We run about 2,000 small handling arms in our own halls and repair them ourselves, and the shoulder joints are what keeps stopping them. I'd like our own replacement: one powered rotary joint, with stepper motor, reduction gear and position feedback in a single unit. We'll need about 1,000 a year. It carries 20 kg on its output face and has to give 39 N m at 72 degrees a second, 70 N m for a moment from standstill, and stand a tilting moment of 156 N m. Backlash should stay under 1 arc minute. The output must be able to turn endlessly; nothing has to pass through its middle.

It has to fit what we have. The fixed link has a seat 107 mm across, with an 86 H7 bore and eight M5 threads on a 96 mm circle; we put those bolts in from the motor's side. Apart from the cables, nothing may stick out past the seat's edge. The load comes with eight M8 screws on a 42 mm circle, going 12 mm deep, and a 20 mm centring spigot. Keep the whole thing under 175 mm long and 3.5 kg. The cabinet drivers stay: 48 V, two phases, 4 A each, with RS-422 inputs and a 5 V supply for a two-channel encoder. The stop button cuts their supply. Our motor test bench takes a NEMA 23 face, so the motor needs one.

The halls are dusty and run from 10 to 40 °C, and the joint sits at any angle, so grease has to stay in and dust has to stay out of the gear. Cables get torn: a fitter must be able to change one with hand tools and leave the gear closed. The motor must come off without anyone opening the output bearing.

# The design

**What the loads ask for**

20 kg weighs 196 N. With the axis level, 39 N m carries it 0.20 m off the axis. The 156 N m of tilt allows 0.80 m of overhang. Output power is 39 × 1.26 rad/s = 49 W. The tilting moment sizes the output bearing, the 70 N m peak sizes the ratio, and the backlash limit picks the kind of gear.

**Gear and ratio**

A 57 mm stepper at 4 A holds about 2 N m. I take the gear's efficiency as 0.7.

| Option | At the brief's limits | Result |
|---|---|---|
| Direct drive | 39 / 2 = 20 times the motor's torque | out |
| Two-stage planetary | 1 arc minute at 25 mm radius is 7 µm of total play, and wear opens it | out |
| Strain wave, 30:1 | 2 × 30 × 0.7 = 42 N m peak | short of 70 |
| Strain wave, 100:1 | 72 deg/s needs 1,200 rpm, where a stepper has lost much of its torque | out |
| Strain wave, 50:1 | 70 N m peak; 600 rpm | chosen |

At 50:1 the rated point asks the motor for 39 / (50 × 0.7) = 1.1 N m at 600 rpm. The size 25 cup set is rated for 39 N m and bears 98 N m at starts, so the motor sets the peak. A cup suits a joint with a closed middle.

**An output bearing inside the length limit**

Two thin ball bearings for a 60 mm shaft, side by side, have centres 10 mm apart: 156 / 0.010 = 15.6 kN each, too much for that section. Spreading them to 20 mm still leaves 7.8 kN on each and makes the pair 30 mm high where crossed rollers need 14. The joint grows to about 171 mm, which uses up nearly all the length allowed.

So thirty 5 mm rollers run crossed on a 62 mm circle, with the output flange as the inner ring. The worst roller sees 4 × 156 / (0.062 × 15) / sin 45° = 0.95 kN, about 2.1 GPa on a 3.2 mm contact, against roughly 4 GPa for hard rollers at rest. The outer ring is split so that rollers can go in. Sixteen M3 screws on 79 mm hold it; tilt adds 4 × 156 / (16 × 0.079) = 494 N to the worst one.

The M8 threads pass 2.2 mm from the groove behind the inner raceway. That flange is therefore hardened only 1.5 mm deep and keeps a soft core. The upper ring has no threads and is hard right through.

**Keeping the cup centred**

The housing holds ring gear and bearing in two H6 seats, 85 and 69 mm, true within 0.02. It is steel: over 40 K an aluminium seat of 85 mm would open by 85 × 40 × 11e-6 = 0.037 mm. The motor's centring is looser, so the wave generator has an Oldham coupling that floats 0.3 mm.

**A motor that takes the cam's thrust**

At peak the cam pushes along the shaft with 2 × 70 / 0.063 × 0.07 × tan 30° = 90 N. A complete stock motor usually holds its bearings with a spring washer alone. Ours gives (3.18 − 1.7) × 22 = 33 N, so the rotor would shift. I buy the stator and rotor as a frameless kit and make the bells. In the front one a web takes thrust toward the output and a circlip takes it toward the motor, after 0.1 mm of travel.

The air gap is only 0.1 mm, so each bell's register and bearing seat are cut true within 0.02. The shaft is austenitic stainless, because a magnetic one would bridge the rotor's magnets.

The nose must pass a 10 mm bearing, and the gear's hub has an 11 mm bore. A bonded sleeve fills the gap between the 8 mm nose and the hub and carries the seal's track. A stepped key runs through it.

**Pieces**

| Piece | Material | Process |
|---|---|---|
| Housing | C45 | turned, drilled, blackened |
| Lower ring, output flange | 100Cr6 | turned, induction hardened, ground |
| Upper ring | 100Cr6 | turned, through hardened, ground |
| Roller spacers (30) | PA6 | injection moulded |
| Clamp plate, retainer | C45 | turned |
| Sleeve | C45 | turned, track hardened and ground |
| Stepped key | C45 | milled |
| Adapter | 6061-T6 | turned, milled, anodised |
| Front and rear bell | 6061-T6 | milled from one zero, painted |
| Shaft | stainless 303 | turned, ground between centres |
| Encoder board | FR4 | etched, placed |
| Cover, hood, saddle | PC-ABS | injection moulded; draft on cover and hood |
| Grommet | NBR | moulded |

At 1,000 a year the metal pieces suit turning and milling; their fits need cutting anyway. Bought: gear set, motor kit, two 6000 C3 bearings, rollers, seals, O-rings, connectors, screws and small standard parts.

**Feedback and cables**

A magnet in the shaft's tail turns 1.5 mm from an angle sensor on the board. An RS-422 driver sends its two channels out. Both cables stay on the fixed side, so nothing twists. Each ends in a plug under the board. The hood clamps both jackets 1 mm under size between its ribs and a saddle, and squeezes a grommet above them.

**Keeping grease in**

Lip seals run on the output flange and on the sleeve. O-rings close the four joints from the motor's face to the upper ring, and a clamp plate inside the cup closes the centre bore. The cup screws' threads go right through the output flange, so thread locker seals them.

**Assembly and repair**

1. Fill the output bearing with rollers, close it, and screw on the cup.
2. Bolt the ring gear into the housing, then the bearing over it.
3. Build the motor, guiding the rotor between centres. Add board, plugs, cover and hood.
4. Fit sleeve, key, adapter and wave generator; grease; slide the cam into the cup and tighten eight M5 screws.

For a cable, the fitter takes off hood and cover, eight screws in all. The new cable goes through the grommet before its crimped cores are clicked into the plug. For the motor, the joint comes off the link first, since its bolts pass through the adapter. Eight M5 screws then free the motor with adapter and cam.

**Check against the brief**

| Target | Verdict |
|---|---|
| 39 N m at 72 deg/s | to be tested: 1.1 N m at 600 rpm on 48 V |
| 70 N m peak | missed by the sum: bearing drag takes 0.2 to 0.6 off the 70 calculated, and the seals take more. It needs a motor kit with more torque at 4 A; then to be tested |
| 156 N m tilt, 20 kg | met by calculation: with preload and weight, under 2.5 GPa on the worst roller against 4, and tilt adds 0.5 kN to the worst rim screw, whose proof load is 4.9 kN |
| Backlash under 1 arc minute | to be tested: gear under 20 arc seconds expected, Oldham slots add 2 × 2 × 0.02 / 28 / 50 = 5.7e-5 rad, or 12 arc seconds |
| Endless turning | met, no stop |
| Length 175 mm | 155 without the brake; to be checked that it fits in the 20 left |
| Inside the 107 mm seat | met; flange 107, hood 40.5 from the axis |
| 3.5 kg | about 3.1 estimated without the brake, which leaves 0.4 for it; to be weighed |
| Link and load faces | met: 86 h7 pilot, eight 5.5 mm holes on 96 mm; eight M8 on 42 mm, 12 mm deep, 20 H7 bore |
| NEMA 23 face | met: 47.14 mm square, 38.1 mm pilot. The seal boss stands 5.3 mm out, so the bench needs an open bore, which the buyer has yet to confirm; on a complete joint, cam and adapter come off first |
| Existing driver | met for two phases, 4 A and RS-422; the rest is open. The encoder takes 0.15 A at 5 V; the drivers' limit and the counts per turn they expect are to be asked for. The brake needs two more cores, from the 48 V that the stop button cuts |
| Grease in, dust out of the gear | sealed at every joint; to be tested |
| 10 to 40 °C | to be tested with the brake, whose coil warms the motor too: the motor's coils give off 2 × 4² × 0.65 = 21 W |
| Cable change, gear closed | met, with cables crimped beforehand |
| Motor off, bearing closed | met, with the joint off the arm |
| 1,000 a year | suits the processes chosen |
| Fewer stoppages | not shown: the life of gear, bearings and seals is to be worked out once hours and load cycle are known |
| Load held when the stop button cuts the supply | missed, for want of a brake |

When the stop button cuts the supply, a load can drive the gear back, and 20 kg can come down on whoever stands below. Before any joint goes into the halls, the motor's shaft needs a spring-applied brake that closes on the same cut and holds at least 39 / 50 = 0.78 N m, plus what stopping a moving load takes. That torque is to be worked out, and so is the brake's place: behind the rear bell, the shaft's tail must reach through it to the angle sensor, and the phases' terminal must pass beside it. The model still lacks this brake and its two cores.

Trade-offs and open points:

- There is no output encoder or home switch, so the arm must find its zero after power-up. The joint has no stop to run against: does the arm have a reference switch?
- The wave generator's hub is bonded to the motor's sleeve, and the set is matched to its cup. Moving it to a new motor takes heat.
- The rotor may run an estimated 0.06 mm off centre in its 0.1 mm gap. Warm aluminium bearing seats add to that. Before release the whole sum must be done warm, with the magnets' pull, and the fits tightened if the rotor can touch.
- The encoder cover has no gasket yet and needs one: dust could pass the terminal's slot into the rotor's gap.

design.py (build123d, millimetres) builds the pieces and their assembly, and ends with product, the parts list, where each made piece names the folder of its shop programs. Its other words: bodies: what moves as one, the first standing still; joins: how the copies of a body hold; joints: a tree, each at 0 in the pose drawn; couples: gears, screws, belts and cables; cables: drawn only; order: each copy with the way it comes from, and how far; show: about six seconds of the product at work; stands: false if it is held, hung or bolted down; mounted: what a wall, door or bench holds; bends: pressed aside as the other moves; part_of: the larger machine; yearly: how many are made in a year; spec: the ratings, loads, sizes and flows of such a product; drives: what moves each axis; tools: tool points with their payload; unit: two parts of one bought reducer or screw; tolerances: datums, sizes and fits that matter, by piece. Part 1 of 2:

FILE: design.py
"""Robot joint: a housed size 25 strain wave reducer, 50 to 1, on a 57 mm closed-loop stepper."""

import math

from build123d import *


EDGE = 0.3  # broken edge
LEAD = 0.5  # lead-in chamfer
PILOT_PLAY = 0.03  # off the diameter of a spigot
CENTRING_PLAY = 0.01  # off the spigots that centre the cup in its ring gear and the rotor in its stator
CENTRING_ZONE = 0.02  # across the circle that holds the axes of those spigots and their seats
SLIP = 0.02  # off the diameter of a shaft in a hub
PITCH = {2.5: 0.45, 3: 0.5, 4: 0.7, 5: 0.8, 6: 1, 8: 1.25}  # ISO coarse threads
TAP_DRILL = {2.5: 2.05, 3: 2.5, 4: 3.3, 5: 4.2, 6: 5, 8: 6.8}
CLEARANCE = {2.5: 2.9, 3: 3.4, 4: 4.5, 5: 5.5, 6: 6.6}  # ISO 273 medium
CAP_HEAD = {2.5: (4.5, 2), 3: (5.5, 2.5), 4: (7, 3), 5: (8.5, 4), 6: (10, 5)}  # ISO 4762: across, key
PAN_HEAD = {2.5: (5, 2.1), 3: (5.6, 2.4)}  # ISO 7045: across, high
DRILL_POINT = 140
TAP_LEAD = 2.5  # pitches at a tap's tip that cut no full thread
SCREW_OVER = 0.5  # tolerance on a screw's length
TAP_PAST = {m: round(TAP_LEAD * pitch + SCREW_OVER, 1) for m, pitch in PITCH.items()}  # a blind thread, beyond its screw's tip
GLAND_DEPTH = {1: 0.75, 1.5: 1.15}  # step for an O-ring, by its cord
GLAND_WIDTH = {1: 1.4, 1.5: 2.1}

# Housing: the mounting face of the size 25 unit
FLANGE_D = 107
FLANGE_T = 10
MOUNT_PCD = 96
MOUNT_HOLES = 8  # clearance holes, with as many threads between them
MOUNT_M = 5
FRONT_PILOT_D = 86  # h7
FRONT_PILOT_H = 4
BODY_D = 84.5
HOUSING_H = 27.5
HOUSING_BORE = 66
CASE_CORD = 1  # O-ring toward the adapter

# Output bearing: split outer ring
RING_D = 85
LOWER_RING_H = 6.5
UPPER_RING_H = 7.5
COLLAR_D = 73
COLLAR_H = 3
RIM_PCD = 79
RIM_M = 3
RIM_SCREWS = 16  # into the housing
RIM_SCREW_L = 20
RIM_THREAD = RIM_SCREW_L - LOWER_RING_H - UPPER_RING_H + TAP_PAST[RIM_M]
CLOSING_SCREWS = 4  # hold the two halves together
CLOSING_ANGLE = 1.5 * 360 / RIM_SCREWS
RING_BORE = 63.4
RING_SPIGOT_D = 69  # H6 in the housing, like the seat of the circular spline
RING_SPIGOT_H = 3
RING_CORD = 1.5  # O-ring round the spigot
SPLIT_PILOT_D = 71  # centres the halves on each other
SPLIT_PILOT_H = 2
SPLIT_CORD = 1  # O-ring between the halves
ROOT_R = 0.5  # at the foot of spigot and pilot, against quench cracks
SPLIT_GAP = 0.1  # each half stops short of the raceway's apex

# Output bearing: crossed rollers in 90 degree raceways
RACE_D = 62
ROLLERS = 30
ROLLER_D = 5
ROLLER_L = 4.8
RACE_PRELOAD = 0.004  # the raceways are ground this much closer than a roller is thick
RACE_DEPTH = (ROLLER_D - RACE_PRELOAD) / math.sqrt(2)  # from the pitch circle to the apex
# The upper ring is hard right through. The two rings with threads keep a soft core, which sees 160 MPa of its 400 at the rated moment.
OUTER_CASE, INNER_CASE = 1.2, 1.5  # their hard skin under the ground raceways and the output seal's track
SPACER_SIDE = 4.7
SPACER_T = 2.9
SPACER_WEB = 1.12  # between its two saddles; leaves 1.5 of play round the whole ring
SPACER_R = RACE_D / 2 * math.cos(math.pi / ROLLERS)  # a spacer lies on the chord between its rollers
SPACER_SADDLE_D = 5.1

# Output flange, which is the bearing's inner ring
OUTPUT_H = 18
OUTPUT_FACE_D = 53
OUTPUT_STEP = 1
OUTPUT_BORE = 20  # H7
OUTPUT_PCD = 42
OUTPUT_HOLES = 8
OUTPUT_M = 8
OUTPUT_THREAD = 12  # full thread
OUTPUT_TAP = OUTPUT_THREAD + 2  # with the short lead of a bottoming tap
INNER_RING_D = 60.6
INNER_RING_H = 11.5
RELIEF_W = 1.1  # grinding relief at the raceway's apex
RELIEF_D = 54.4
BOSS_RECESS = 1  # centres the cup
CUP_PCD = 30
CUP_SCREWS = 8
CUP_M = 6
DOWEL_D = 3
DOWEL_L = 8
DOWEL_PCD = 27
DOWEL_DEPTH = 5.6  # in the flange
DOWEL_HOLE_D = 2.98  # reamed tight, in the core that stays soft

# Output seal
SEAL_SHAFT = 58
SEAL_D = 70
SEAL_W = 4.5
SEAL_DENTS = 15
SEAL_DENT_PCD = 65
SEAL_DENT = (1.2, 2.2, 0.5)  # radial, round the ring, deep

# Strain wave set: the standard size 25 cup set as sold for housed units, with an Oldham hub, a rear pilot and M6 holes in the boss
CUP_TEETH = 100
RING_TEETH = CUP_TEETH + 2
RATIO = CUP_TEETH // (RING_TEETH - CUP_TEETH)
MODULE = 0.63  # the cam also lifts the rim by this much
TOOTH_H = 0.85
TOOTH_ROOT_W = 1.3
TOOTH_FLANK = 25
TOOTH_TIP_PLAY = 0.08
BACKLASH = 0.006  # keeps the drawn flanks apart
CUP_BORE = 61.3
CUP_WALL = 0.4
CUP_L = 32
CUP_CORNER = 2
CUP_ROOT_R = CUP_BORE / 2 + CUP_WALL
BOSS_D = 40
BOSS_T = 2.5
CLAMP_T = 2
CLAMP_SPIGOT_H = 2
CLAMP_ROUND = 0.8  # spares the diaphragm
SPLINE_D = 85  # h7
SPLINE_T = 7
SPLINE_PCD = 75
SPLINE_SCREWS = 12
SPLINE_M = 4
SPLINE_SEAT = 4.1  # depth of its counterbores
SPLINE_SCREW_L = 10
SPLINE_THREAD = SPLINE_SCREW_L + SPLINE_SEAT - SPLINE_T + TAP_PAST[SPLINE_M]
REAR_PILOT_D = 67  # h7
REAR_PILOT_H = 3
CAM_D = 45.2  # mean of the oval
CAM_W = 9
CAM_SETBACK = 0.5  # inside the cup's rim
CAM_VENT_D = 5  # let grease through
CAM_VENT_PCD = 34
WAVE_BALLS = 23
WAVE_BALL_D = 5.5
WAVE_RING_T = 1.7
HUB_D = 18
HUB_L = 15.5
HUB_NECK = 5.5  # toward the motor
HUB_BORE = 11  # H7
HUB_KEY_W = 4  # DIN 6885
HUB_KEY_DEPTH = 1.8
OLDHAM_D, OLDHAM_T = 28, 3  # the insert between the hub's flange and the cam
OLDHAM_FLOAT = 0.3  # the cam finds the cup's centre, up to this far off the shaft's
OLDHAM_LUG_W, OLDHAM_LUG_H = 6, 1.4
OLDHAM_PLAY = 0.02  # in each slot: together 12 arc seconds at the output
CAM_BORE = HUB_D + 2 * OLDHAM_FLOAT
CAM_RECESS_D, CAM_RECESS = 27, 3
THRUST_WASHER_D, THRUST_WASHER_T = 25, 1
SNAP_GROOVE_D, SNAP_RING_D = 17, 22

# Coupling between shaft and hub: both seats of the sleeve are bonded, and the key is tight
SLEEVE_COLLAR_D = 14  # hardened and ground, the track of the shaft seal
KEY_TIGHT = 0.01  # in shaft, sleeve and hub
KEY_W = 3
KEY_L = 10
KEY_HEAD_L = KEY_L + HUB_KEY_W - KEY_W
KEY_SEAT = 1.5
KEY_FROM_END = 7  # to its middle
KEY_STEM_H = 3.1
KEY_HEAD_H = 1.6
RETAINER_D = 17
RETAINER_T = 2.5
RETAINER_M = 3
RETAINER_GAP = 0.5  # to the shaft's end
RETAINER_SCREW_L = 10
RETAINER_THREAD = RETAINER_SCREW_L - RETAINER_T - RETAINER_GAP + TAP_PAST[RETAINER_M]

# Adapter
ADAPTER_H = 14
SLOT_W = 9.5
SLOT_DEPTH = 8
GREASE_ROOM_D = 56
ADAPTER_FLOOR = 5
PILOT_RECESS = 3.8
MOTOR_GLAND_D, MOTOR_CORD = 44, 1.5  # O-ring in a groove of its own, on the motor's face
MOTOR_M = 4
MOTOR_SCREW_L = 12

# Motor: NEMA 23 face
MOTOR_SIDE = 56.6
RECESS_AT = 19  # walls of the corner recesses, from the axis
RECESS_R = 4.6
RIB_R = 1.2
MOTOR_HOLE_PITCH = 47.14  # NEMA 23
MOTOR_HOLE_D = 5
MOTOR_PILOT_D = 38.1  # NEMA 23
MOTOR_PILOT_H = 1.6
MOTOR_PILOT_PLAY = 0.05  # the Oldham hub takes it up
MOTOR_FLANGE_T = 6
MOTOR_FLANGE_R = 4
MOTOR_THREAD = MOTOR_SCREW_L - MOTOR_FLANGE_T + TAP_PAST[MOTOR_M]
FRONT_BELL_H = 12
STACK_H = 52
REAR_BELL_H = 12
REGISTER_D = 52.5  # H7 in the stator; centres the bells on it
REGISTER_H = 1.5
COIL_ROOM_D, COIL_ROOM_H = 50, 6  # in each bell
BEARING_BOSS_D = 31
BEARING_BOSS_H = 11
BEARING_BORE, BEARING_D, BEARING_W = 10, 26, 8  # 6000
BEARING_INNER_D = 15.1
FRONT_BEARING_AT = 3.5  # from the stator; both outer rings slide in H6 seats
BEARING_BALL_D = 4.76
SHOULDER_HOLE_D = 16.5  # clears the inner rings
REAR_FLOOR = 1.3
WAVE_WASHER_D, WAVE_WASHER_BORE, WAVE_WASHER_T, WAVE_WASHER_H = 25.6, 21.4, 0.3, 1.7  # as fitted
WAVE_WASHER_PRESS = 0.3  # drawn this far into the bearing; free, it stands 1.5 higher than it sits
CLIP_GROOVE_D, CLIP_GROOVE_W, CLIP_LAND = 27.2, 1.3, 1.5  # DIN 472 for a 26 bore; takes the cam's 90 N of thrust toward the motor
CLIP_T, CLIP_BACK, CLIP_LUG, CLIP_GAP, CLIP_HOLE = 1.2, 2.8, 4.7, 5.3, 2
SHAFT_SEAL_D, SHAFT_SEAL_W = 22, 4
SEAL_BOSS_D, SEAL_WEB = 28, 1.5  # on the pilot; between seal and bearing
TIE_M, TIE_L = 3, 65
TIE_X, TIE_Y = 15, 24.3
TIE_SEAT_D = 6
TIE_SEAT = 4.2
STACK_TOLERANCE = 0.4
TIE_THREAD = TIE_SEAT + TIE_L - REAR_BELL_H - STACK_H + STACK_TOLERANCE + TAP_PAST[TIE_M]

# Motor: stator and rotor. Each coil has 24 turns of 0.67 wire; 4 A in both phases hold 2 N m.
STATOR_BORE = 35
POLES = 8
POLE_TEETH = 6
POLE_TOOTH_W, POLE_TOOTH_H = 0.9, 1.1
POLE_W = 6.5
POLE_SHOE_W = 12.6
POLE_SHOE_R = 19.8  # its flat back, from the axis
SLOT_ROOT_D = 49
INSULATOR_T = 1
COIL_R, COIL_DEPTH, COIL_BUILD = POLE_SHOE_R + EDGE, 3, 4  # from the axis, radial, thick
TERMINAL_X = -19.3  # carries the ends of both phases through the rear bell to the board
TERMINAL_T, TERMINAL_W = 3, 16.5
TERMINAL_PIN_D, TERMINAL_PIN_L, TERMINAL_PITCH = 0.9, 3, 4.6
TERMINAL_SLOT_W, TERMINAL_SLOT_L = 5, 19
PHASE_WIRES = 4
AIR_GAP = 0.1
ROTOR_D = STATOR_BORE - 2 * AIR_GAP
ROTOR_TEETH = 50
ROTOR_TOOTH_W, ROTOR_TOOTH_H = 0.9, 1.2
STAGGER = 180 / ROTOR_TEETH  # of the middle's teeth against those of both ends
ROTOR_BORE = 12
ROTOR_KEY_W, ROTOR_KEY_L = 4, 45  # DIN 6885; clocks all three toothed parts
ROTOR_KEY_SEAT, ROTOR_KEYWAY = 2.5, 1.8
MAGNET_D, MAGNET_BORE, MAGNET_H = 31, 16.4, 3  # like poles face the middle
MAGNET_POCKET = 0.5
MAGNET_GAP = MAGNET_H - 2 * MAGNET_POCKET
ROTOR_HALF_H = STACK_H / 4 - MAGNET_GAP / 2

# Motor shaft
SHAFT_D = 8
SHAFT_OUT = 21  # from the motor's face
SHAFT_COLLAR_D = 14  # between the rear bearing and the rotor
BEARING_TIGHT = 0.005  # k5; the bearings are C3
TAIL_D = 9

# Encoder: a magnet in the shaft's tail, over an angle sensor in the middle of the board
TAIL_MAGNET_D, TAIL_MAGNET_H = 6, 2.5
TAIL_POCKET_D = 6.1
SENSOR_H, SENSOR_GAP = 1.75, 1.5  # SO-8; it reads from 1 to 3 away
BOARD_ACROSS = 45
BOARD_NOTCH_AT, BOARD_NOTCH_R = 13, 4  # clear the cover's posts
BOARD_T = 1.6
BOARD_M, BOARD_SCREW_L = 2.5, 6
BOARD_SCREW_Y = 18.5
BOARD_POST_D, BOARD_POST_H = 6, 4
BOARD_THREAD = BOARD_SCREW_L - BOARD_T + TAP_PAST[BOARD_M]
SOCKET_MOUTH = 21.5  # of both sockets, from the axis
SOCKET_Y = -5.6  # JST PH, six ways
SOCKET = (7.6, 13.9, 4.8)  # long, wide, high
PLUG, PLUG_IN = (6.9, 12, 3.6), 4.9
PLUG_TIGHT = 0.04  # its friction lock
SIGNAL_WIRES, SIGNAL_PITCH = 6, 2
PHASE_SOCKET_Y = 7.5  # Micro-Fit 3.0, two rows of two
PHASE_SOCKET = (9.9, 9.7, 7.4)
PHASE_PLUG, PHASE_PLUG_IN = (14, 6.9, 5.8), 6.5
PHASE_PITCH = 3
PHASE_PEG_D, PHASE_PEG_AT = 3, 4.6  # in the board, behind the socket's mouth
LATCH_W, LATCH_T, LATCH_BARB = 3, 0.9, 0.6
LATCH_AT = 2  # from the socket's mouth to where the latch catches

# Encoder cover, with the bay under the hood
COVER_H = 19
COVER_WALL = 2
COVER_TAPER = 1.5  # of each side, toward the back
PAD_W = 25  # flat in the middle of each side
PAD_STEP = 0.2
DRAFT = 1
COVER_M, COVER_SCREW_L = 3, 20
COVER_SCREW_PCD = 48
COVER_SEAT_D, COVER_SEAT = 6.2, 3.5
COVER_THREAD = REAR_BELL_H - COIL_ROOM_H + 2 * PITCH[COVER_M]  # runs out into the coil room
COVER_POST_D = 6.4
PEG_D, PEG_H = 2.4, 2  # locate the cover, which fits only one way round
PEG_POST_D = 3.6
PEG_X, PEG_Y = 8, 25
PEG_HOLE_D, PEG_HOLE = 2.7, 3
BAY_W = 30
BAY_OUT = 12.2  # from the motor's side
BAY_FOOT_OUT, BAY_FOOT_H = 7, 6
BAY_KNEE_H = 13

# Cable hood and grommet
HOOD_H = 17
HOOD_WALL = 1.8
HOOD_M = 2.5
HOOD_SCREW_L = 10
HOOD_SCREW_Y, HOOD_SCREW_ZS = 12, (3.8, 10.1)
HOOD_SEAT = 6  # from the motor's side
HOOD_POCKET = 5.2
HOOD_THREAD = HOOD_SCREW_L - HOOD_SEAT + TAP_PAST[HOOD_M]
HOOD_THROUGH = 8  # the upper threads run out into the coil room
HOOD_RIB_T = 1.2  # of the pockets' walls, and of the two ribs that bite the jackets
SADDLE_T, SADDLE_H, SADDLE_TONGUE = 3, 3.5, 2.4  # backs the jackets between those ribs
SADDLE_PLAY = 0.1
JACKET_SQUEEZE = 1  # off each cable, between saddle and ribs
JACKET_END = 5.5  # in the hood
GROMMET_W = 21
GROMMET_FLANGE_W, GROMMET_FLANGE_T = 25.6, 1.5
GROMMET_PROUD = 0.7
GROMMET_SQUEEZE = (1.2, 0.3)  # by the motor's side and by the hood's wall: 13% together
GROMMET_GRIP = 0.8  # off the diameter of each cable
MOTOR_CABLE_D, ENCODER_CABLE_D = 6.5, 5.5
CABLE_X, CABLE_Y = 4.9, 4.6  # from the motor's side and from its middle
PHASE_WIRE_D, SIGNAL_WIRE_D = 1.5, 0.9

# Heights in the product
STATOR_Z = COVER_H + REAR_BELL_H
MOTOR_FACE_Z = STATOR_Z + STACK_H + FRONT_BELL_H
HOUSING_Z = MOTOR_FACE_Z + ADAPTER_H
LOWER_RING_Z = HOUSING_Z + HOUSING_H
UPPER_RING_Z = LOWER_RING_Z + LOWER_RING_H
RIM_Z = UPPER_RING_Z + UPPER_RING_H
RACE_Z = UPPER_RING_Z + SPLIT_PILOT_H
CUP_Z = HOUSING_Z - REAR_PILOT_H
OUTPUT_Z = CUP_Z + CUP_L - BOSS_RECESS
CLAMP_Z = CUP_Z + CUP_L - BOSS_T - CLAMP_T
CAM_Z = CUP_Z + CAM_SETBACK
HUB_Z = CAM_Z - HUB_NECK
RETAINER_Z = HUB_Z + HUB_L
KEY_Z = MOTOR_FACE_Z + SHAFT_OUT - KEY_FROM_END
FRONT_BEARING_Z = STATOR_Z + STACK_H + FRONT_BEARING_AT
SLEEVE_Z = FRONT_BEARING_Z + BEARING_W
REAR_BEARING_Z = COVER_H + REAR_FLOOR + WAVE_WASHER_H
BOARD_TOP = COVER_H - BOARD_POST_H
BOARD_Z = BOARD_TOP - BOARD_T
TAIL_Z = BOARD_TOP + SENSOR_H + SENSOR_GAP

UP = (Align.CENTER, Align.CENTER, Align.MIN)
DOWN = (Align.CENTER, Align.CENTER, Align.MAX)
DRAFT_SLOPE = math.tan(math.radians(DRAFT))


def ring_of(pcd, count, first=0):
    """Evenly spaced places on a circle, as (x, y)."""
    angles = [math.radians(first + 360 * k / count) for k in range(count)]
    return [(pcd / 2 * math.cos(a), pcd / 2 * math.sin(a)) for a in angles]


MOUNT_PLACES = ring_of(MOUNT_PCD, MOUNT_HOLES)
ADAPTER_PLACES = ring_of(MOUNT_PCD, MOUNT_HOLES, 180 / MOUNT_HOLES)
RIM_PLACES = ring_of(RIM_PCD, RIM_SCREWS)
RING_RIM_PLACES = ring_of(RIM_PCD, RIM_SCREWS, -CLOSING_ANGLE)  # in the rings, whose closing screws lie on their axes
CLOSING_PLACES = ring_of(RIM_PCD, CLOSING_SCREWS)
SPLINE_PLACES = ring_of(SPLINE_PCD, SPLINE_SCREWS, 180 / SPLINE_SCREWS)
OUTPUT_PLACES = ring_of(OUTPUT_PCD, OUTPUT_HOLES)
CUP_PLACES = ring_of(CUP_PCD, CUP_SCREWS, 180 / CUP_SCREWS)
DOWEL_PLACES = ring_of(DOWEL_PCD, 2)
MOTOR_PLACES = ring_of(MOTOR_HOLE_PITCH * math.sqrt(2), 4, 45)
COVER_PLACES = ring_of(COVER_SCREW_PCD, 4, 45)
TIE_PLACES = [(TIE_X, TIE_Y), (-TIE_X, TIE_Y), (-TIE_X, -TIE_Y), (TIE_X, -TIE_Y)]
BOARD_PLACES = [(0, BOARD_SCREW_Y), (0, -BOARD_SCREW_Y)]
PEG_PLACES = [(PEG_X, PEG_Y), (PEG_X, -PEG_Y)]
TERMINAL_PLACES = [(TERMINAL_X, (k - (PHASE_WIRES - 1) / 2) * TERMINAL_PITCH) for k in range(PHASE_WIRES)]


def half_section(*corners):
    """Half section of a round piece. A corner is (diameter, height), with its chamfer as a third size."""
    with BuildSketch() as section:
        Polygon(*[(c[0] / 2, c[1]) for c in corners], align=None)
        for d, z, size in (c for c in corners if len(c) == 3):
            chamfer(section.vertices().sort_by_distance((d / 2, z, 0))[0], size)
    return Plane.XZ * section.sketch


def drill_depth(m, thread):
    """Depth of the tap drill's full diameter under a blind thread."""
    return thread + 1.6 * PITCH[m]


def drill_tip(d):
    return d / 2 / math.tan(math.radians(DRILL_POINT / 2))


def blind_hole(d, depth):
    """A drilled hole with its point, down from the origin."""
    with BuildPart() as hole:
        revolve(half_section((0, 0), (d, 0), (d, -depth), (0, -depth - drill_tip(d))), Axis.Z)
    return hole.part


def tapped_hole(m, thread, flat=False):
    """A blind thread with its drilled hole, down from the origin; flat where a drill's point has no room."""
    core, depth = TAP_DRILL[m], drill_depth(m, thread)
    tip = 0 if flat else drill_tip(core)
    with BuildPart() as hole:
        revolve(half_section((0, 0), (m, 0), (m, -thread), (core, -thread), (core, -depth), (0, -depth - tip)), Axis.Z)
    return hole.part


def from_above(places, z):
    return [Location((x, y, z)) for x, y in places]


def from_below(places, z):
    return [Location((x, y, z), (180, 0, 0)) for x, y in places]


def motor_outline(side=MOTOR_SIDE, recess_at=RECESS_AT, recess_r=RECESS_R, rib_r=RIB_R):
    """The motor's square, with a recess for a screw head in each corner."""
    with BuildSketch() as outline:
        Rectangle(side, side)
        with GridLocations(2 * recess_at + side, 2 * recess_at + side, 2, 2):
            RectangleRounded(side, side, recess_r, mode=Mode.SUBTRACT)
        fillet([v for v in outline.vertices() if max(abs(v.X), abs(v.Y)) > side / 2 - 0.01], rib_r)
    return outline.sketch


# Reducer


def make_housing():
    pilot, pilot_top, socket = FRONT_PILOT_D - PILOT_PLAY, FLANGE_T + FRONT_PILOT_H, HOUSING_H - RING_SPIGOT_H - EDGE
    case_gland, ring_gland = SPLINE_D + 2 * GLAND_WIDTH[CASE_CORD], RING_SPIGOT_D + 2 * GLAND_WIDTH[RING_CORD]
    case_step, ring_step = GLAND_DEPTH[CASE_CORD], HOUSING_H - GLAND_DEPTH[RING_CORD]
    thread_m4, thread_m3 = tapped_hole(SPLINE_M, SPLINE_THREAD), tapped_hole(RIM_M, RIM_THREAD)
    with BuildPart() as housing:
        revolve(half_section(
            (FLANGE_D, 0, EDGE), (FLANGE_D, FLANGE_T, LEAD), (pilot, FLANGE_T), (pilot, pilot_top, EDGE), (BODY_D, pilot_top), (BODY_D, HOUSING_H, EDGE),
            (ring_gland, HOUSING_H), (ring_gland, ring_step), (RING_SPIGOT_D, ring_step, EDGE), (RING_SPIGOT_D, socket), (HOUSING_BORE, socket),
            (HOUSING_BORE, SPLINE_T, EDGE), (SPLINE_D, SPLINE_T), (SPLINE_D, case_step, EDGE), (case_gland, case_step), (case_gland, 0)), Axis.Z)
        with Locations(*from_above(MOUNT_PLACES, FLANGE_T)):
            CounterSinkHole(CLEARANCE[MOUNT_M] / 2, CLEARANCE[MOUNT_M] / 2 + EDGE, counter_sink_angle=90, depth=FLANGE_T)
        with Locations(*from_above(ADAPTER_PLACES, FLANGE_T)):
            CounterSinkHole(MOUNT_M / 2, MOUNT_M / 2 + EDGE, counter_sink_angle=90, depth=FLANGE_T)
        with Locations(*from_below(SPLINE_PLACES, SPLINE_T)):
            add(thread_m4, mode=Mode.SUBTRACT)
        with Locations(*from_above(RIM_PLACES, HOUSING_H)):
            add(thread_m3, mode=Mode.SUBTRACT)
    return housing.part


RACE_LIP = RACE_DEPTH - (RING_BORE - RACE_D) / 2  # from the apex to where a raceway meets the ring's bore
RACE_APEX_D = RACE_D + 2 * (RACE_DEPTH - SPLIT_GAP)


def make_lower_ring():
    apex = LOWER_RING_H + SPLIT_PILOT_H
    spigot, pilot = RING_SPIGOT_D - CENTRING_PLAY, SPLIT_PILOT_D - PILOT_PLAY
    with BuildPart() as ring:
        revolve(half_section(
            (RING_BORE, -RING_SPIGOT_H, EDGE), (spigot, -RING_SPIGOT_H, LEAD), (spigot, 0), (RING_D, 0, EDGE), (RING_D, LOWER_RING_H, EDGE), (pilot, LOWER_RING_H),
            (pilot, apex - SPLIT_GAP, 0.2), (RACE_APEX_D, apex - SPLIT_GAP), (RING_BORE, apex - RACE_LIP)), Axis.Z)
        rims = ring.edges().filter_by(GeomType.CIRCLE)
        fillet([rims.filter_by_position(Axis.Z, z, z).sort_by(SortBy.RADIUS)[0] for z in (0, LOWER_RING_H)], ROOT_R)
        with Locations(*RING_RIM_PLACES):
            Hole(CLEARANCE[RIM_M] / 2)
        with Locations(*CLOSING_PLACES):
            Hole(RIM_M / 2)
    return ring.part


def make_upper_ring():
    apex, top = SPLIT_PILOT_H, UPPER_RING_H + COLLAR_H
    gland, step = SPLIT_PILOT_D + 2 * GLAND_WIDTH[SPLIT_CORD], GLAND_DEPTH[SPLIT_CORD]
    with BuildPart() as ring:
        revolve(half_section(
            (SPLIT_PILOT_D, step, 0.2), (gland, step), (gland, 0), (RING_D, 0, EDGE),
            (RING_D, UPPER_RING_H, EDGE), (COLLAR_D, UPPER_RING_H), (COLLAR_D, top, EDGE), (SEAL_D, top, EDGE), (SEAL_D, top - SEAL_W),
            (RING_BORE, top - SEAL_W), (RING_BORE, apex + RACE_LIP), (RACE_APEX_D, apex + SPLIT_GAP), (SPLIT_PILOT_D, apex + SPLIT_GAP)), Axis.Z)
        with Locations(*RING_RIM_PLACES, *CLOSING_PLACES):
            Hole(CLEARANCE[RIM_M] / 2)
    return ring.part


INNER_APEX = RACE_Z - OUTPUT_Z  # height of the raceway's apex on the output flange
INNER_LIP = RACE_DEPTH - (RACE_D - INNER_RING_D) / 2  # from the apex to the raceway's edge
INNER_ROOT_D = RACE_D - 2 * RACE_DEPTH + RELIEF_W  # where the raceway meets the relief


def make_output_flange():
    step = OUTPUT_H - OUTPUT_STEP
    thread_m8, dowel_hole = tapped_hole(OUTPUT_M, OUTPUT_TAP, flat=True), blind_hole(DOWEL_HOLE_D, DOWEL_DEPTH + 1)
    with BuildPart() as flange:
        revolve(half_section(
            (OUTPUT_BORE, BOSS_RECESS, EDGE), (BOSS_D, BOSS_RECESS), (BOSS_D, 0, EDGE), (INNER_RING_D, 0, LEAD),
            (INNER_RING_D, INNER_APEX - INNER_LIP), (INNER_ROOT_D, INNER_APEX - RELIEF_W / 2), (RELIEF_D, INNER_APEX - RELIEF_W / 2),
            (RELIEF_D, INNER_APEX + RELIEF_W / 2), (INNER_ROOT_D, INNER_APEX + RELIEF_W / 2), (INNER_RING_D, INNER_APEX + INNER_LIP),
            (INNER_RING_D, INNER_RING_H, EDGE), (SEAL_SHAFT, INNER_RING_H), (SEAL_SHAFT, step, EDGE), (OUTPUT_FACE_D, step), (OUTPUT_FACE_D, OUTPUT_H, EDGE),
            (OUTPUT_BORE, OUTPUT_H, LEAD)), Axis.Z)
        with Locations(*from_above(OUTPUT_PLACES, OUTPUT_H)):
            add(thread_m8, mode=Mode.SUBTRACT)
            CounterSinkHole(OUTPUT_M / 2, OUTPUT_M / 2 + EDGE, counter_sink_angle=90, depth=1)
        with Locations(*from_above(CUP_PLACES, OUTPUT_H)):
            CounterSinkHole(CUP_M / 2, CUP_M / 2 + EDGE, counter_sink_angle=90)
        with Locations(*from_below(DOWEL_PLACES, BOSS_RECESS)):
            add(dowel_hole, mode=Mode.SUBTRACT)
    return flange.part


def make_roller():
    with BuildPart() as roller:
        Cylinder(ROLLER_D / 2, ROLLER_L)
        chamfer(roller.edges().filter_by(GeomType.CIRCLE), 0.2)
    return roller.part


def make_roller_spacer():
    """A square pad with a saddle on each face, at right angles to each other."""
    saddle = (SPACER_WEB + SPACER_SADDLE_D) / 2
    with BuildPart() as spacer:
        Box(SPACER_SIDE, SPACER_SIDE, SPACER_T)
        fillet(spacer.edges().filter_by(Axis.Z), EDGE)
        with Locations(Location((0, 0, saddle), (90, 0, 0)), Location((0, 0, -saddle), (0, 90, 0))):
            Cylinder(SPACER_SADDLE_D / 2, 2 * SPACER_SIDE, mode=Mode.SUBTRACT)
    return spacer.part


def lip_seal(shaft, outside, width):
    """Section of a shaft seal with a sprung lip and a dust lip: oil side at z = 0, a groove round the dust lip on its back."""
    room = outside - shaft
    shape = [(0.84, 0), (0.96, 0), (1, 0.08), (1, 0.92), (0.95, 1), (0.34, 1), (0.32, 0.86), (0.24, 0.86), (0.2, 0.98), (0, 0.94), (0, 0.88), (0.13, 0.72),
             (0.12, 0.55), (0, 0.26), (0, 0.2), (0.12, 0.06), (0.3, 0.06), (0.4, 0.18), (0.4, 0.34), (0.28, 0.46), (0.3, 0.66), (0.84, 0.66)]
    return half_section(*[(shaft + across * room, up * width) for across, up in shape])


def make_output_seal():
    with BuildPart() as seal:
        revolve(lip_seal(SEAL_SHAFT, SEAL_D, SEAL_W), Axis.Z)
        with Locations((0, 0, SEAL_W)):
            with PolarLocations(SEAL_DENT_PCD / 2, SEAL_DENTS, start_angle=-92):
                Box(*SEAL_DENT, align=DOWN, mode=Mode.SUBTRACT)
    return seal.part


def tooth_outline(count, root_r, root_w, height, wave=0):
    """A ring of straight-flanked teeth. With wave, the rim is bent oval by that much, longest along x."""
    tip_w = root_w - 2 * height * math.tan(math.radians(TOOTH_FLANK))
    corners = []
    for k in range(count):
        a = 2 * math.pi * k / count
        turn, lean = a - wave / (2 * root_r) * math.sin(2 * a), 2 * wave / root_r * math.sin(2 * a)
        foot = Vector(root_r + wave * math.cos(2 * a), 0).rotate(Axis.Z, math.degrees(turn))
        for out, along in ((0, -root_w / 2), (height, -tip_w / 2), (height, tip_w / 2), (0, root_w / 2)):
            corners.append(foot + Vector(out, along).rotate(Axis.Z, math.degrees(turn + lean)))
    with BuildSketch() as outline:
        Polygon(*corners, align=None)
    return outline.sketch


def make_circular_spline():
    gap_w = TOOTH_ROOT_W + BACKLASH - 2 * TOOTH_TIP_PLAY * math.tan(math.radians(TOOTH_FLANK))
    gaps = tooth_outline(RING_TEETH, CUP_ROOT_R + MODULE + TOOTH_TIP_PLAY, gap_w, TOOTH_H)
    outside, pilot = SPLINE_D - PILOT_PLAY, REAR_PILOT_D - PILOT_PLAY
    with BuildPart() as spline:
        revolve(half_section((0, -REAR_PILOT_H), (pilot, -REAR_PILOT_H, EDGE), (pilot, 0), (outside, 0), (outside, SPLINE_T, LEAD), (0, SPLINE_T)), Axis.Z)
        with Locations(*from_below(SPLINE_PLACES, 0)):
            CounterBoreHole(CLEARANCE[SPLINE_M] / 2, CAP_HEAD[SPLINE_M][0] / 2 + 0.25, SPLINE_SEAT, depth=SPLINE_T)
        extrude(gaps, amount=SPLINE_T, both=True, mode=Mode.SUBTRACT)
    return spline.part


def make_flexspline():
    """The cup as the cam holds it: oval at the toothed rim, round at the diaphragm."""
    rim, floor = SPLINE_T + REAR_PILOT_H, CUP_L - BOSS_T
    shoulder, bore_r = floor - CUP_CORNER, CUP_BORE / 2
    teeth = tooth_outline(CUP_TEETH, CUP_ROOT_R + BACKLASH, TOOTH_ROOT_W - 2 * BACKLASH, TOOTH_H, MODULE)
    with BuildPart() as cup:
        extrude(teeth, amount=rim)
        with BuildSketch(Plane.XY.offset(rim)):
            Ellipse(CUP_ROOT_R + MODULE - EDGE / 10, CUP_ROOT_R - MODULE - EDGE / 10)
        with BuildSketch(Plane.XY.offset(shoulder)):
            Circle(CUP_ROOT_R)
        loft(ruled=True)
        with BuildSketch():
            Ellipse(bore_r + MODULE, bore_r - MODULE)
        extrude(amount=rim, mode=Mode.SUBTRACT)
        with BuildSketch(Plane.XY.offset(rim)):
            Ellipse(bore_r + MODULE, bore_r - MODULE)
        with BuildSketch(Plane.XY.offset(shoulder)):
            Circle(bore_r)
        loft(ruled=True, mode=Mode.SUBTRACT)
        with BuildSketch(Plane.XZ):
            with BuildLine():
                boss_r = (BOSS_D - PILOT_PLAY) / 2
                Polyline((bore_r - CUP_CORNER, floor), (OUTPUT_BORE / 2 + EDGE, floor), (OUTPUT_BORE / 2, floor + EDGE), (OUTPUT_BORE / 2, CUP_L), (boss_r - EDGE, CUP_L), (boss_r, CUP_L - EDGE),
                         (boss_r, floor + CUP_WALL + 1))
                RadiusArc((boss_r, floor + CUP_WALL + 1), (boss_r + 1, floor + CUP_WALL), -1)
                Line((boss_r + 1, floor + CUP_WALL), (bore_r - CUP_CORNER, floor + CUP_WALL))
                RadiusArc((bore_r - CUP_CORNER, floor + CUP_WALL), (CUP_ROOT_R, shoulder), CUP_CORNER + CUP_WALL)
                Line((CUP_ROOT_R, shoulder), (bore_r, shoulder))
                RadiusArc((bore_r, shoulder), (bore_r - CUP_CORNER, floor), -CUP_CORNER)
            make_face()
        revolve(axis=Axis.Z)
        with Locations(*from_above(CUP_PLACES, CUP_L)):
            Hole(CLEARANCE[CUP_M] / 2, BOSS_T)
        with Locations(*from_above(DOWEL_PLACES, CUP_L)):
            Hole(DOWEL_D / 2 + SLIP / 2, BOSS_T)
    return cup.part


def make_clamp_plate():
    """Spreads the cup screws' load and closes the grease room toward the output's bore."""
    spigot, top = OUTPUT_BORE - PILOT_PLAY, CLAMP_T + CLAMP_SPIGOT_H
    with BuildPart() as plate:
        revolve(half_section((0, 0), (BOSS_D, 0, EDGE), (BOSS_D, CLAMP_T), (spigot, CLAMP_T), (spigot, top, LEAD), (0, top)), Axis.Z)
        fillet(plate.edges().filter_by(GeomType.CIRCLE).filter_by_position(Axis.Z, CLAMP_T, CLAMP_T).sort_by(SortBy.RADIUS)[-1], CLAMP_ROUND)
        with Locations(*CUP_PLACES):
            Hole(CLEARANCE[CUP_M] / 2)
    return plate.part


def oldham_lugs(bore, turn):
    """Two lugs across a ring, which slide in a slot of the insert."""
    with BuildSketch() as lugs:
        Circle(OLDHAM_D / 2)
        Circle(bore / 2, mode=Mode.SUBTRACT)
        Rectangle(2 * OLDHAM_D, OLDHAM_LUG_W, rotation=turn, mode=Mode.INTERSECT)
    return lugs.sketch


def make_wave_cam():
    lugs = oldham_lugs(CAM_BORE, 0)
    with BuildPart() as cam:
        with BuildSketch():
            Ellipse(CAM_D / 2 + MODULE, CAM_D / 2 - MODULE)
            with PolarLocations(CAM_VENT_PCD / 2, 4, start_angle=45):
                Circle(CAM_VENT_D / 2, mode=Mode.SUBTRACT)
        extrude(amount=CAM_W)
        with Locations((0, 0, CAM_W)):
            CounterBoreHole(CAM_BORE / 2, CAM_RECESS_D / 2, CAM_RECESS)
        extrude(lugs, amount=-OLDHAM_LUG_H)
    return cam.part


HUB_FLANGE_T = HUB_NECK - OLDHAM_T
SNAP_GROOVE_AT = HUB_NECK + CAM_W - CAM_RECESS + THRUST_WASHER_T  # on the hub


def make_wave_hub():
    lugs, groove_top = oldham_lugs(HUB_D - 1, 90), SNAP_GROOVE_AT + CLIP_GROOVE_W
    with BuildPart() as hub:
        revolve(half_section(
            (HUB_BORE, 0, EDGE), (OLDHAM_D, 0, EDGE), (OLDHAM_D, HUB_FLANGE_T), (HUB_D, HUB_FLANGE_T), (HUB_D, SNAP_GROOVE_AT), (SNAP_GROOVE_D, SNAP_GROOVE_AT),
            (SNAP_GROOVE_D, groove_top), (HUB_D, groove_top), (HUB_D, HUB_L, EDGE), (HUB_BORE, HUB_L)), Axis.Z)
        extrude(Plane.XY.offset(HUB_FLANGE_T) * lugs, amount=OLDHAM_LUG_H)
        Box(HUB_BORE / 2 + HUB_KEY_DEPTH, HUB_KEY_W, HUB_L, align=(Align.MIN, Align.CENTER, Align.MIN), mode=Mode.SUBTRACT)
    return hub.part


def make_oldham_insert():
    """A slot in each face, at right angles to each other."""
    slot = OLDHAM_LUG_W + OLDHAM_PLAY
    with BuildPart() as insert:
        Cylinder(OLDHAM_D / 2, OLDHAM_T, align=UP)
        Hole(CAM_BORE / 2)
        with Locations((0, 0, OLDHAM_T / 2)):
            Box(2 * OLDHAM_D, slot, OLDHAM_T, align=UP, mode=Mode.SUBTRACT)
            Box(slot, 2 * OLDHAM_D, OLDHAM_T, align=DOWN, mode=Mode.SUBTRACT)
    return insert.part


def make_thrust_washer():
    with BuildPart() as washer:
        Cylinder(THRUST_WASHER_D / 2, THRUST_WASHER_T, align=UP)
        Hole(HUB_D / 2 + SLIP)
    return washer.part


def make_snap_ring():
    with BuildPart() as ring:
        Cylinder(SNAP_RING_D / 2, CLIP_T, align=UP)
        Hole(SNAP_GROOVE_D / 2)
        Box(SNAP_RING_D, CLIP_GAP, CLIP_T, align=(Align.MAX, Align.CENTER, Align.MIN), mode=Mode.SUBTRACT)
    return ring.part


WAVE_PITCH_R = (CAM_D + CUP_BORE) / 4


def oval_band(inner_r, outer_r):
    """A ring that the cam has bent oval."""
    with BuildSketch() as band:
        Ellipse(outer_r + MODULE, outer_r - MODULE)
        Ellipse(inner_r + MODULE, inner_r - MODULE, mode=Mode.SUBTRACT)
    return band.sketch


def wave_ring(inner_r, outer_r):
    """A ring of the flexible bearing, with its ball track."""
    band = oval_band(inner_r, outer_r)
    with BuildPart() as track:
        with Locations((0, 0, CAM_W / 2)):
            Torus(WAVE_PITCH_R, WAVE_BALL_D / 2 + 0.07)
        scale(by=(1 + MODULE / WAVE_PITCH_R, 1 - MODULE / WAVE_PITCH_R, 1))
    with BuildPart() as ring:
        extrude(band, amount=CAM_W)
        add(track.part, mode=Mode.SUBTRACT)
    return ring.part


def make_wave_inner_ring():
    return wave_ring(CAM_D / 2, CAM_D / 2 + WAVE_RING_T)


def make_wave_outer_ring():
    return wave_ring(CUP_BORE / 2 - WAVE_RING_T, CUP_BORE / 2 - SLIP)


def make_wave_balls():
    """The balls in their snap cage."""
    cage = oval_band(WAVE_PITCH_R - 1.2, WAVE_PITCH_R + 1.2)
    with BuildPart() as balls:
        extrude(Plane.XY.offset(CAM_W / 2 + 1) * cage, amount=CAM_W / 2 - 1.5)
        with Locations(*[((WAVE_PITCH_R + MODULE) * x, (WAVE_PITCH_R - MODULE) * y, CAM_W / 2) for x, y in ring_of(2, WAVE_BALLS)]):
            Sphere(WAVE_BALL_D / 2)
    return balls.part


# Coupling and adapter

SLEEVE_L = RETAINER_Z - RETAINER_GAP - SLEEVE_Z
SLEEVE_COLLAR_H = HUB_Z - SLEEVE_Z


def make_sleeve():
    """Stands on the front bearing's inner ring; the seal runs on its collar, and the hub sits above."""
    outside = HUB_BORE - SLIP
    with BuildPart() as sleeve:
        revolve(half_section(
            (SHAFT_D, 0, EDGE), (SLEEVE_COLLAR_D, 0, EDGE), (SLEEVE_COLLAR_D, SLEEVE_COLLAR_H, LEAD), (outside, SLEEVE_COLLAR_H), (outside, SLEEVE_L, LEAD), (SHAFT_D, SLEEVE_L)), Axis.Z)
        with BuildSketch(Plane.YZ):
            with Locations((0, SLEEVE_L - KEY_FROM_END)):
                SlotOverall(KEY_L, KEY_W, rotation=90)
        extrude(amount=HUB_BORE / 2, mode=Mode.SUBTRACT)
    return sleeve.part


def make_stepped_key():
    """The stem lies in shaft and sleeve, the head in the hub's keyway."""
    with BuildPart() as key:
        with BuildSketch():
            SlotOverall(KEY_L - 0.1, KEY_W + KEY_TIGHT)
        extrude(amount=KEY_STEM_H)
        with BuildSketch(Plane.XY.offset(KEY_STEM_H)):
            SlotOverall(KEY_HEAD_L, HUB_KEY_W + KEY_TIGHT)
        extrude(amount=KEY_HEAD_H)
    return key.part


def make_retainer():
    with BuildPart() as retainer:
        Cylinder(RETAINER_D / 2, RETAINER_T, align=UP)
        chamfer(retainer.edges().filter_by(GeomType.CIRCLE), EDGE)
        Hole(CLEARANCE[RETAINER_M] / 2)
    return retainer.part


def make_adapter():
    recess, gland, groove = ADAPTER_H - PILOT_RECESS, MOTOR_GLAND_D + 2 * GLAND_WIDTH[MOTOR_CORD], GLAND_DEPTH[MOTOR_CORD]
    thread_m4 = tapped_hole(MOTOR_M, MOTOR_THREAD, flat=True)
    with BuildPart() as adapter:
        revolve(half_section(
            (FLANGE_D, 0, EDGE), (FLANGE_D, ADAPTER_H, EDGE), (REAR_PILOT_D, ADAPTER_H, LEAD), (REAR_PILOT_D, recess), (GREASE_ROOM_D, recess, EDGE), (GREASE_ROOM_D, ADAPTER_FLOOR),
            (MOTOR_PILOT_D, ADAPTER_FLOOR, EDGE), (MOTOR_PILOT_D, 0, EDGE), (MOTOR_GLAND_D, 0), (MOTOR_GLAND_D, groove), (gland, groove), (gland, 0)), Axis.Z)
        with BuildSketch():
            with PolarLocations(MOUNT_PCD / 2 + SLOT_W / 2, MOUNT_HOLES, start_angle=180 / MOUNT_HOLES):
                SlotCenterToCenter(SLOT_W, SLOT_W)
        extrude(amount=SLOT_DEPTH, mode=Mode.SUBTRACT)
        with Locations(*MOUNT_PLACES, *ADAPTER_PLACES):
            Hole(CLEARANCE[MOUNT_M] / 2, 2 * ADAPTER_H)
        with Locations(*from_below(MOTOR_PLACES, 0)):
            add(thread_m4, mode=Mode.SUBTRACT)
    return adapter.part


# Motor

SEAL_FLOOR = FRONT_BEARING_AT + BEARING_W + SEAL_WEB  # of the shaft seal's bore in the front bell
SEAL_BOSS_TOP = SEAL_FLOOR + SHAFT_SEAL_W + EDGE
FRONT_BOSS_Z = FRONT_BEARING_AT - CLIP_GROOVE_W - CLIP_LAND  # mouth of its bearing seat


def make_front_bell():
    """Its face toward the stator lies on z = 0."""
    outline, thread_m3 = motor_outline(), tapped_hole(TIE_M, TIE_THREAD)
    top = FRONT_BELL_H + MOTOR_PILOT_H
    pilot, register = MOTOR_PILOT_D - MOTOR_PILOT_PLAY, REGISTER_D - CENTRING_PLAY
    with BuildPart() as bell:
        extrude(outline, amount=FRONT_BELL_H - MOTOR_FLANGE_T)
        with BuildSketch(Plane.XY.offset(FRONT_BELL_H)):
            RectangleRounded(MOTOR_SIDE, MOTOR_SIDE, MOTOR_FLANGE_R)
            with Locations(*MOTOR_PLACES):
                Circle(MOTOR_HOLE_D / 2, mode=Mode.SUBTRACT)
        extrude(amount=-MOTOR_FLANGE_T)
        revolve(half_section((0, FRONT_BELL_H), (pilot, FRONT_BELL_H), (pilot, top, EDGE), (SEAL_BOSS_D, top), (SEAL_BOSS_D, SEAL_BOSS_TOP, EDGE), (0, SEAL_BOSS_TOP)), Axis.Z)
        revolve(half_section((0, -REGISTER_H), (register, -REGISTER_H, EDGE), (register, 0), (0, 0)), Axis.Z)
        with Locations(*from_below([(0, 0)], -REGISTER_H)):
            Hole(COIL_ROOM_D / 2, REGISTER_H + COIL_ROOM_H)
        with Locations((0, 0, COIL_ROOM_H)):
            Cylinder(BEARING_BOSS_D / 2, COIL_ROOM_H - FRONT_BOSS_Z, align=DOWN)
        with Locations((0, 0, FRONT_BEARING_AT)):
            Cylinder(CLIP_GROOVE_D / 2, CLIP_GROOVE_W, align=DOWN, mode=Mode.SUBTRACT)
        with Locations(*from_below([(0, 0)], FRONT_BOSS_Z)):
            CounterSinkHole(BEARING_D / 2, BEARING_D / 2 + LEAD, counter_sink_angle=90, depth=FRONT_BEARING_AT + BEARING_W - FRONT_BOSS_Z)
        with Locations((0, 0, SEAL_BOSS_TOP)):
            CounterSinkHole(SHAFT_SEAL_D / 2, SHAFT_SEAL_D / 2 + LEAD, counter_sink_angle=90, depth=SEAL_BOSS_TOP - SEAL_FLOOR)
            Hole(SHOULDER_HOLE_D / 2)
        with Locations(*from_below(TIE_PLACES, 0)):
            add(thread_m3, mode=Mode.SUBTRACT)
    return bell.part


def hood_screws(x, heights=HOOD_SCREW_ZS):
    return [Location((x, side * HOOD_SCREW_Y, z), (0, 90, 0)) for z in heights for side in (1, -1)]

def make_rear_bell():
    """Its face toward the cover lies on z = 0."""
    outline, register, top = motor_outline(), REGISTER_D - CENTRING_PLAY, REAR_BELL_H + REGISTER_H
    board_thread, hood_thread, peg_hole = tapped_hole(BOARD_M, BOARD_THREAD), tapped_hole(HOOD_M, HOOD_THREAD), blind_hole(PEG_HOLE_D, PEG_HOLE)
    cover_thread = tapped_hole(COVER_M, COVER_THREAD)
    with BuildPart() as bell:
        extrude(outline, amount=REAR_BELL_H)
        revolve(half_section((0, REAR_BELL_H), (register, REAR_BELL_H), (register, top, EDGE), (0, top)), Axis.Z)
        with Locations((0, 0, top)):
            Hole(COIL_ROOM_D / 2, REGISTER_H + COIL_ROOM_H)
        with BuildSketch():
            with Locations((TERMINAL_X, 0)):
                SlotOverall(TERMINAL_SLOT_L, TERMINAL_SLOT_W, rotation=90)
        extrude(amount=REAR_BELL_H - COIL_ROOM_H, mode=Mode.SUBTRACT)
        Cylinder(BEARING_BOSS_D / 2, BEARING_BOSS_H, align=UP)
        with Locations((0, 0, BEARING_BOSS_H)):
            CounterSinkHole(BEARING_D / 2, BEARING_D / 2 + LEAD, counter_sink_angle=90, depth=BEARING_BOSS_H - REAR_FLOOR)
            Hole(SHOULDER_HOLE_D / 2)
        with Locations(*BOARD_PLACES):
            Cylinder(BOARD_POST_D / 2, BOARD_POST_H, align=DOWN)
        with Locations(*from_below(TIE_PLACES, 0)):
            CounterBoreHole(CLEARANCE[TIE_M] / 2, TIE_SEAT_D / 2, TIE_SEAT)
        with Locations(*from_below(BOARD_PLACES, -BOARD_POST_H)):
            add(board_thread, mode=Mode.SUBTRACT)
        with Locations(*from_below(COVER_PLACES, 0)):
            add(cover_thread, mode=Mode.SUBTRACT)
        with Locations(*from_below(PEG_PLACES, 0)):
            add(peg_hole, mode=Mode.SUBTRACT)
        with Locations(*hood_screws(MOTOR_SIDE / 2, HOOD_SCREW_ZS[:1])):
            add(hood_thread, mode=Mode.SUBTRACT)
        with Locations(*hood_screws(MOTOR_SIDE / 2, HOOD_SCREW_ZS[1:])):
            Hole(HOOD_M / 2, HOOD_THROUGH)
    return bell.part


def make_stator():
    """Its bore is honed true to the registers, and has a lead-in at each end."""
    outline, tooth_pitch = motor_outline(), 360 / ROTOR_TEETH
    with BuildSketch() as pole:
        Rectangle(POLE_SHOE_R, POLE_SHOE_W, align=(Align.MIN, Align.CENTER))
        Rectangle(SLOT_ROOT_D / 2 + 1, POLE_W, align=(Align.MIN, Align.CENTER))
        Circle(STATOR_BORE / 2 + POLE_TOOTH_H, mode=Mode.SUBTRACT)
        with PolarLocations(STATOR_BORE / 2, POLE_TEETH, start_angle=-tooth_pitch * (POLE_TEETH - 1) / 2, angular_range=tooth_pitch * POLE_TEETH):
            Rectangle(POLE_TOOTH_H + EDGE, POLE_TOOTH_W, align=(Align.MIN, Align.CENTER))
    with BuildPart() as stator:
        with BuildSketch():
            add(outline)
            Circle(SLOT_ROOT_D / 2, mode=Mode.SUBTRACT)
            with PolarLocations(0, POLES):
                add(pole.sketch)
            with Locations(*TIE_PLACES):
                Circle(CLEARANCE[TIE_M] / 2, mode=Mode.SUBTRACT)
        extrude(amount=STACK_H)
        with BuildSketch(Plane.XY, Plane.XY.offset(STACK_H)):
            Circle(REGISTER_D / 2)
            Circle(SLOT_ROOT_D / 2 - LEAD, mode=Mode.SUBTRACT)
        extrude(amount=REGISTER_H + EDGE, both=True, mode=Mode.SUBTRACT)
        with Locations(*from_below([(0, 0)], 0), (0, 0, STACK_H)):
            Cone(STATOR_BORE / 2 - LEAD, STATOR_BORE / 2 + LEAD, 2 * LEAD, align=DOWN, mode=Mode.SUBTRACT)
    return stator.part


def make_insulator():
    """A pad on the end of each pole, joined by a ring that keeps the coils off the rotor."""
    with BuildPart() as insulator:
        with BuildSketch():
            with PolarLocations(COIL_R - 1, POLES):
                Rectangle(COIL_DEPTH + 1, POLE_W, align=(Align.MIN, Align.CENTER))
        extrude(amount=INSULATOR_T)
        with BuildSketch():
            Circle(COIL_R - 0.1)
            Circle(STATOR_BORE / 2 + POLE_TOOTH_H, mode=Mode.SUBTRACT)
        extrude(amount=INSULATOR_T + COIL_BUILD)
    return insulator.part


def make_coil():
    """Wound round the pole on +x."""
    with BuildPart() as coil:
        with BuildSketch(Plane.YZ.offset(COIL_R)):
            with Locations((0, STACK_H / 2)):
                RectangleRounded(POLE_W + 2 * (EDGE + COIL_BUILD), STACK_H + 2 * (INSULATOR_T + COIL_BUILD), COIL_BUILD + EDGE)
                Rectangle(POLE_W + 2 * EDGE, STACK_H + 2 * INSULATOR_T, mode=Mode.SUBTRACT)
        extrude(amount=COIL_DEPTH)
    return coil.part


def make_stator_terminal():
    """A nylon post on the rear insulator, with a pin for each end of each phase; it stands on the board at z = 0."""
    with BuildPart() as terminal:
        with BuildSketch():
            with Locations((TERMINAL_X, 0)):
                SlotOverall(TERMINAL_W, TERMINAL_T, rotation=90)
        extrude(amount=STATOR_Z - INSULATOR_T - COIL_BUILD - BOARD_TOP)
        with Locations(*TERMINAL_PLACES):
            Cylinder(TERMINAL_PIN_D / 2, TERMINAL_PIN_L, align=DOWN)
    return terminal.part


def rotor_lamination(stagger):
    """The first tooth stands that far round from the keyway."""
    with BuildSketch() as lamination:
        Circle(ROTOR_D / 2 - ROTOR_TOOTH_H)
        with PolarLocations(ROTOR_D / 2, ROTOR_TEETH, start_angle=stagger):
            Rectangle(2 * ROTOR_TOOTH_H, ROTOR_TOOTH_W, align=(Align.MAX, Align.CENTER))
        Rectangle(ROTOR_BORE / 2 + ROTOR_KEYWAY, ROTOR_KEY_W, align=(Align.MIN, Align.CENTER), mode=Mode.SUBTRACT)
    return lamination.sketch


def make_rotor_half():
    """An end of the rotor, ground true to its bore; its keyway points at a tooth."""
    lamination = rotor_lamination(0)
    with BuildPart() as half:
        extrude(lamination, amount=ROTOR_HALF_H)
        revolve(half_section((ROTOR_D - 2 * LEAD, 0), (ROTOR_D + 2 * LEAD, 0), (ROTOR_D + 2 * LEAD, 2 * LEAD)), Axis.Z, mode=Mode.SUBTRACT)
        with Locations(*from_below([(0, 0)], 0), (0, 0, ROTOR_HALF_H - MAGNET_POCKET)):
            CounterSinkHole(ROTOR_BORE / 2, ROTOR_BORE / 2 + EDGE, counter_sink_angle=90, depth=ROTOR_HALF_H / 2)
        with Locations((0, 0, ROTOR_HALF_H)):
            Hole(MAGNET_D / 2, MAGNET_POCKET)
    return half.part


def make_rotor_middle():
    """The inner halves of both magnet stacks, ground true to their bore; its keyway points at a gap."""
    lamination, height = rotor_lamination(STAGGER), 2 * ROTOR_HALF_H
    with BuildPart() as middle:
        extrude(lamination, amount=height)
        with Locations(*from_below([(0, 0)], MAGNET_POCKET), (0, 0, height - MAGNET_POCKET)):
            CounterSinkHole(ROTOR_BORE / 2, ROTOR_BORE / 2 + EDGE, counter_sink_angle=90, depth=ROTOR_HALF_H)
        with Locations((0, 0, 0), (0, 0, height)):
            Cylinder(MAGNET_D / 2, 2 * MAGNET_POCKET, mode=Mode.SUBTRACT)
    return middle.part


def make_rotor_magnet():
    with BuildPart() as magnet:
        Cylinder(MAGNET_D / 2 - SLIP, MAGNET_H, align=UP)
        Hole(MAGNET_BORE / 2)
    return magnet.part


def make_rotor_key():
    """DIN 6885, form A."""
    with BuildPart() as key:
        with BuildSketch():
            SlotOverall(ROTOR_KEY_L - 0.1, ROTOR_KEY_W)
        extrude(amount=ROTOR_KEY_W)
    return key.part


# Shoulders of the shaft, from its tail
SHAFT_L = MOTOR_FACE_Z + SHAFT_OUT - TAIL_Z
REAR_JOURNAL = REAR_BEARING_Z - LEAD - TAIL_Z
REAR_SHOULDER = REAR_BEARING_Z + BEARING_W - TAIL_Z
ROTOR_SHOULDER = STATOR_Z - TAIL_Z
ROTOR_KEY_AT = ROTOR_SHOULDER + STACK_H / 2
FRONT_SHOULDER = FRONT_BEARING_Z - TAIL_Z
NOSE_SHOULDER = SLEEVE_Z - EDGE - TAIL_Z  # short of the inner ring's face, which the sleeve clamps


def make_shaft():
    nose, journal, seat = SHAFT_D - SLIP, BEARING_BORE + BEARING_TIGHT, ROTOR_BORE - SLIP
    centre = TAIL_POCKET_D / 2 + EDGE - TAIL_MAGNET_H  # what is left of the centre hole under the magnet
    thread_m3 = tapped_hole(RETAINER_M, RETAINER_THREAD)
    with BuildPart() as shaft:
        revolve(half_section(
            (0, TAIL_MAGNET_H + centre), (2 * centre, TAIL_MAGNET_H), (TAIL_POCKET_D, TAIL_MAGNET_H), (TAIL_POCKET_D, 0, EDGE), (TAIL_D, 0, EDGE), (TAIL_D, REAR_JOURNAL),
            (journal, REAR_JOURNAL, EDGE), (journal, REAR_SHOULDER), (SHAFT_COLLAR_D, REAR_SHOULDER), (SHAFT_COLLAR_D, ROTOR_SHOULDER), (seat, ROTOR_SHOULDER), (seat, FRONT_SHOULDER, EDGE),
            (journal, FRONT_SHOULDER), (journal, NOSE_SHOULDER, EDGE), (nose, NOSE_SHOULDER), (nose, SHAFT_L, LEAD), (0, SHAFT_L)), Axis.Z)
        for d, middle, length, width, depth in ((SHAFT_D, SHAFT_L - KEY_FROM_END, KEY_L, KEY_W, KEY_SEAT), (ROTOR_BORE, ROTOR_KEY_AT, ROTOR_KEY_L, ROTOR_KEY_W, ROTOR_KEY_SEAT)):
            with BuildSketch(Plane.YZ.offset(d / 2 - depth)):
                with Locations((0, middle)):
                    SlotOverall(length, width, rotation=90)
            extrude(amount=depth, mode=Mode.SUBTRACT)
        with Locations((0, 0, SHAFT_L)):
            add(thread_m3, mode=Mode.SUBTRACT)
    return shaft.part


def make_bearing_inner_ring():
    with BuildPart() as ring:
        revolve(half_section((BEARING_BORE, 0, EDGE), (BEARING_INNER_D, 0), (BEARING_INNER_D, BEARING_W), (BEARING_BORE, BEARING_W, EDGE)), Axis.Z)
        with Locations((0, 0, BEARING_W / 2)):
            Torus((BEARING_BORE + BEARING_D) / 4, BEARING_BALL_D / 2 + SLIP, mode=Mode.SUBTRACT)
    return ring.part
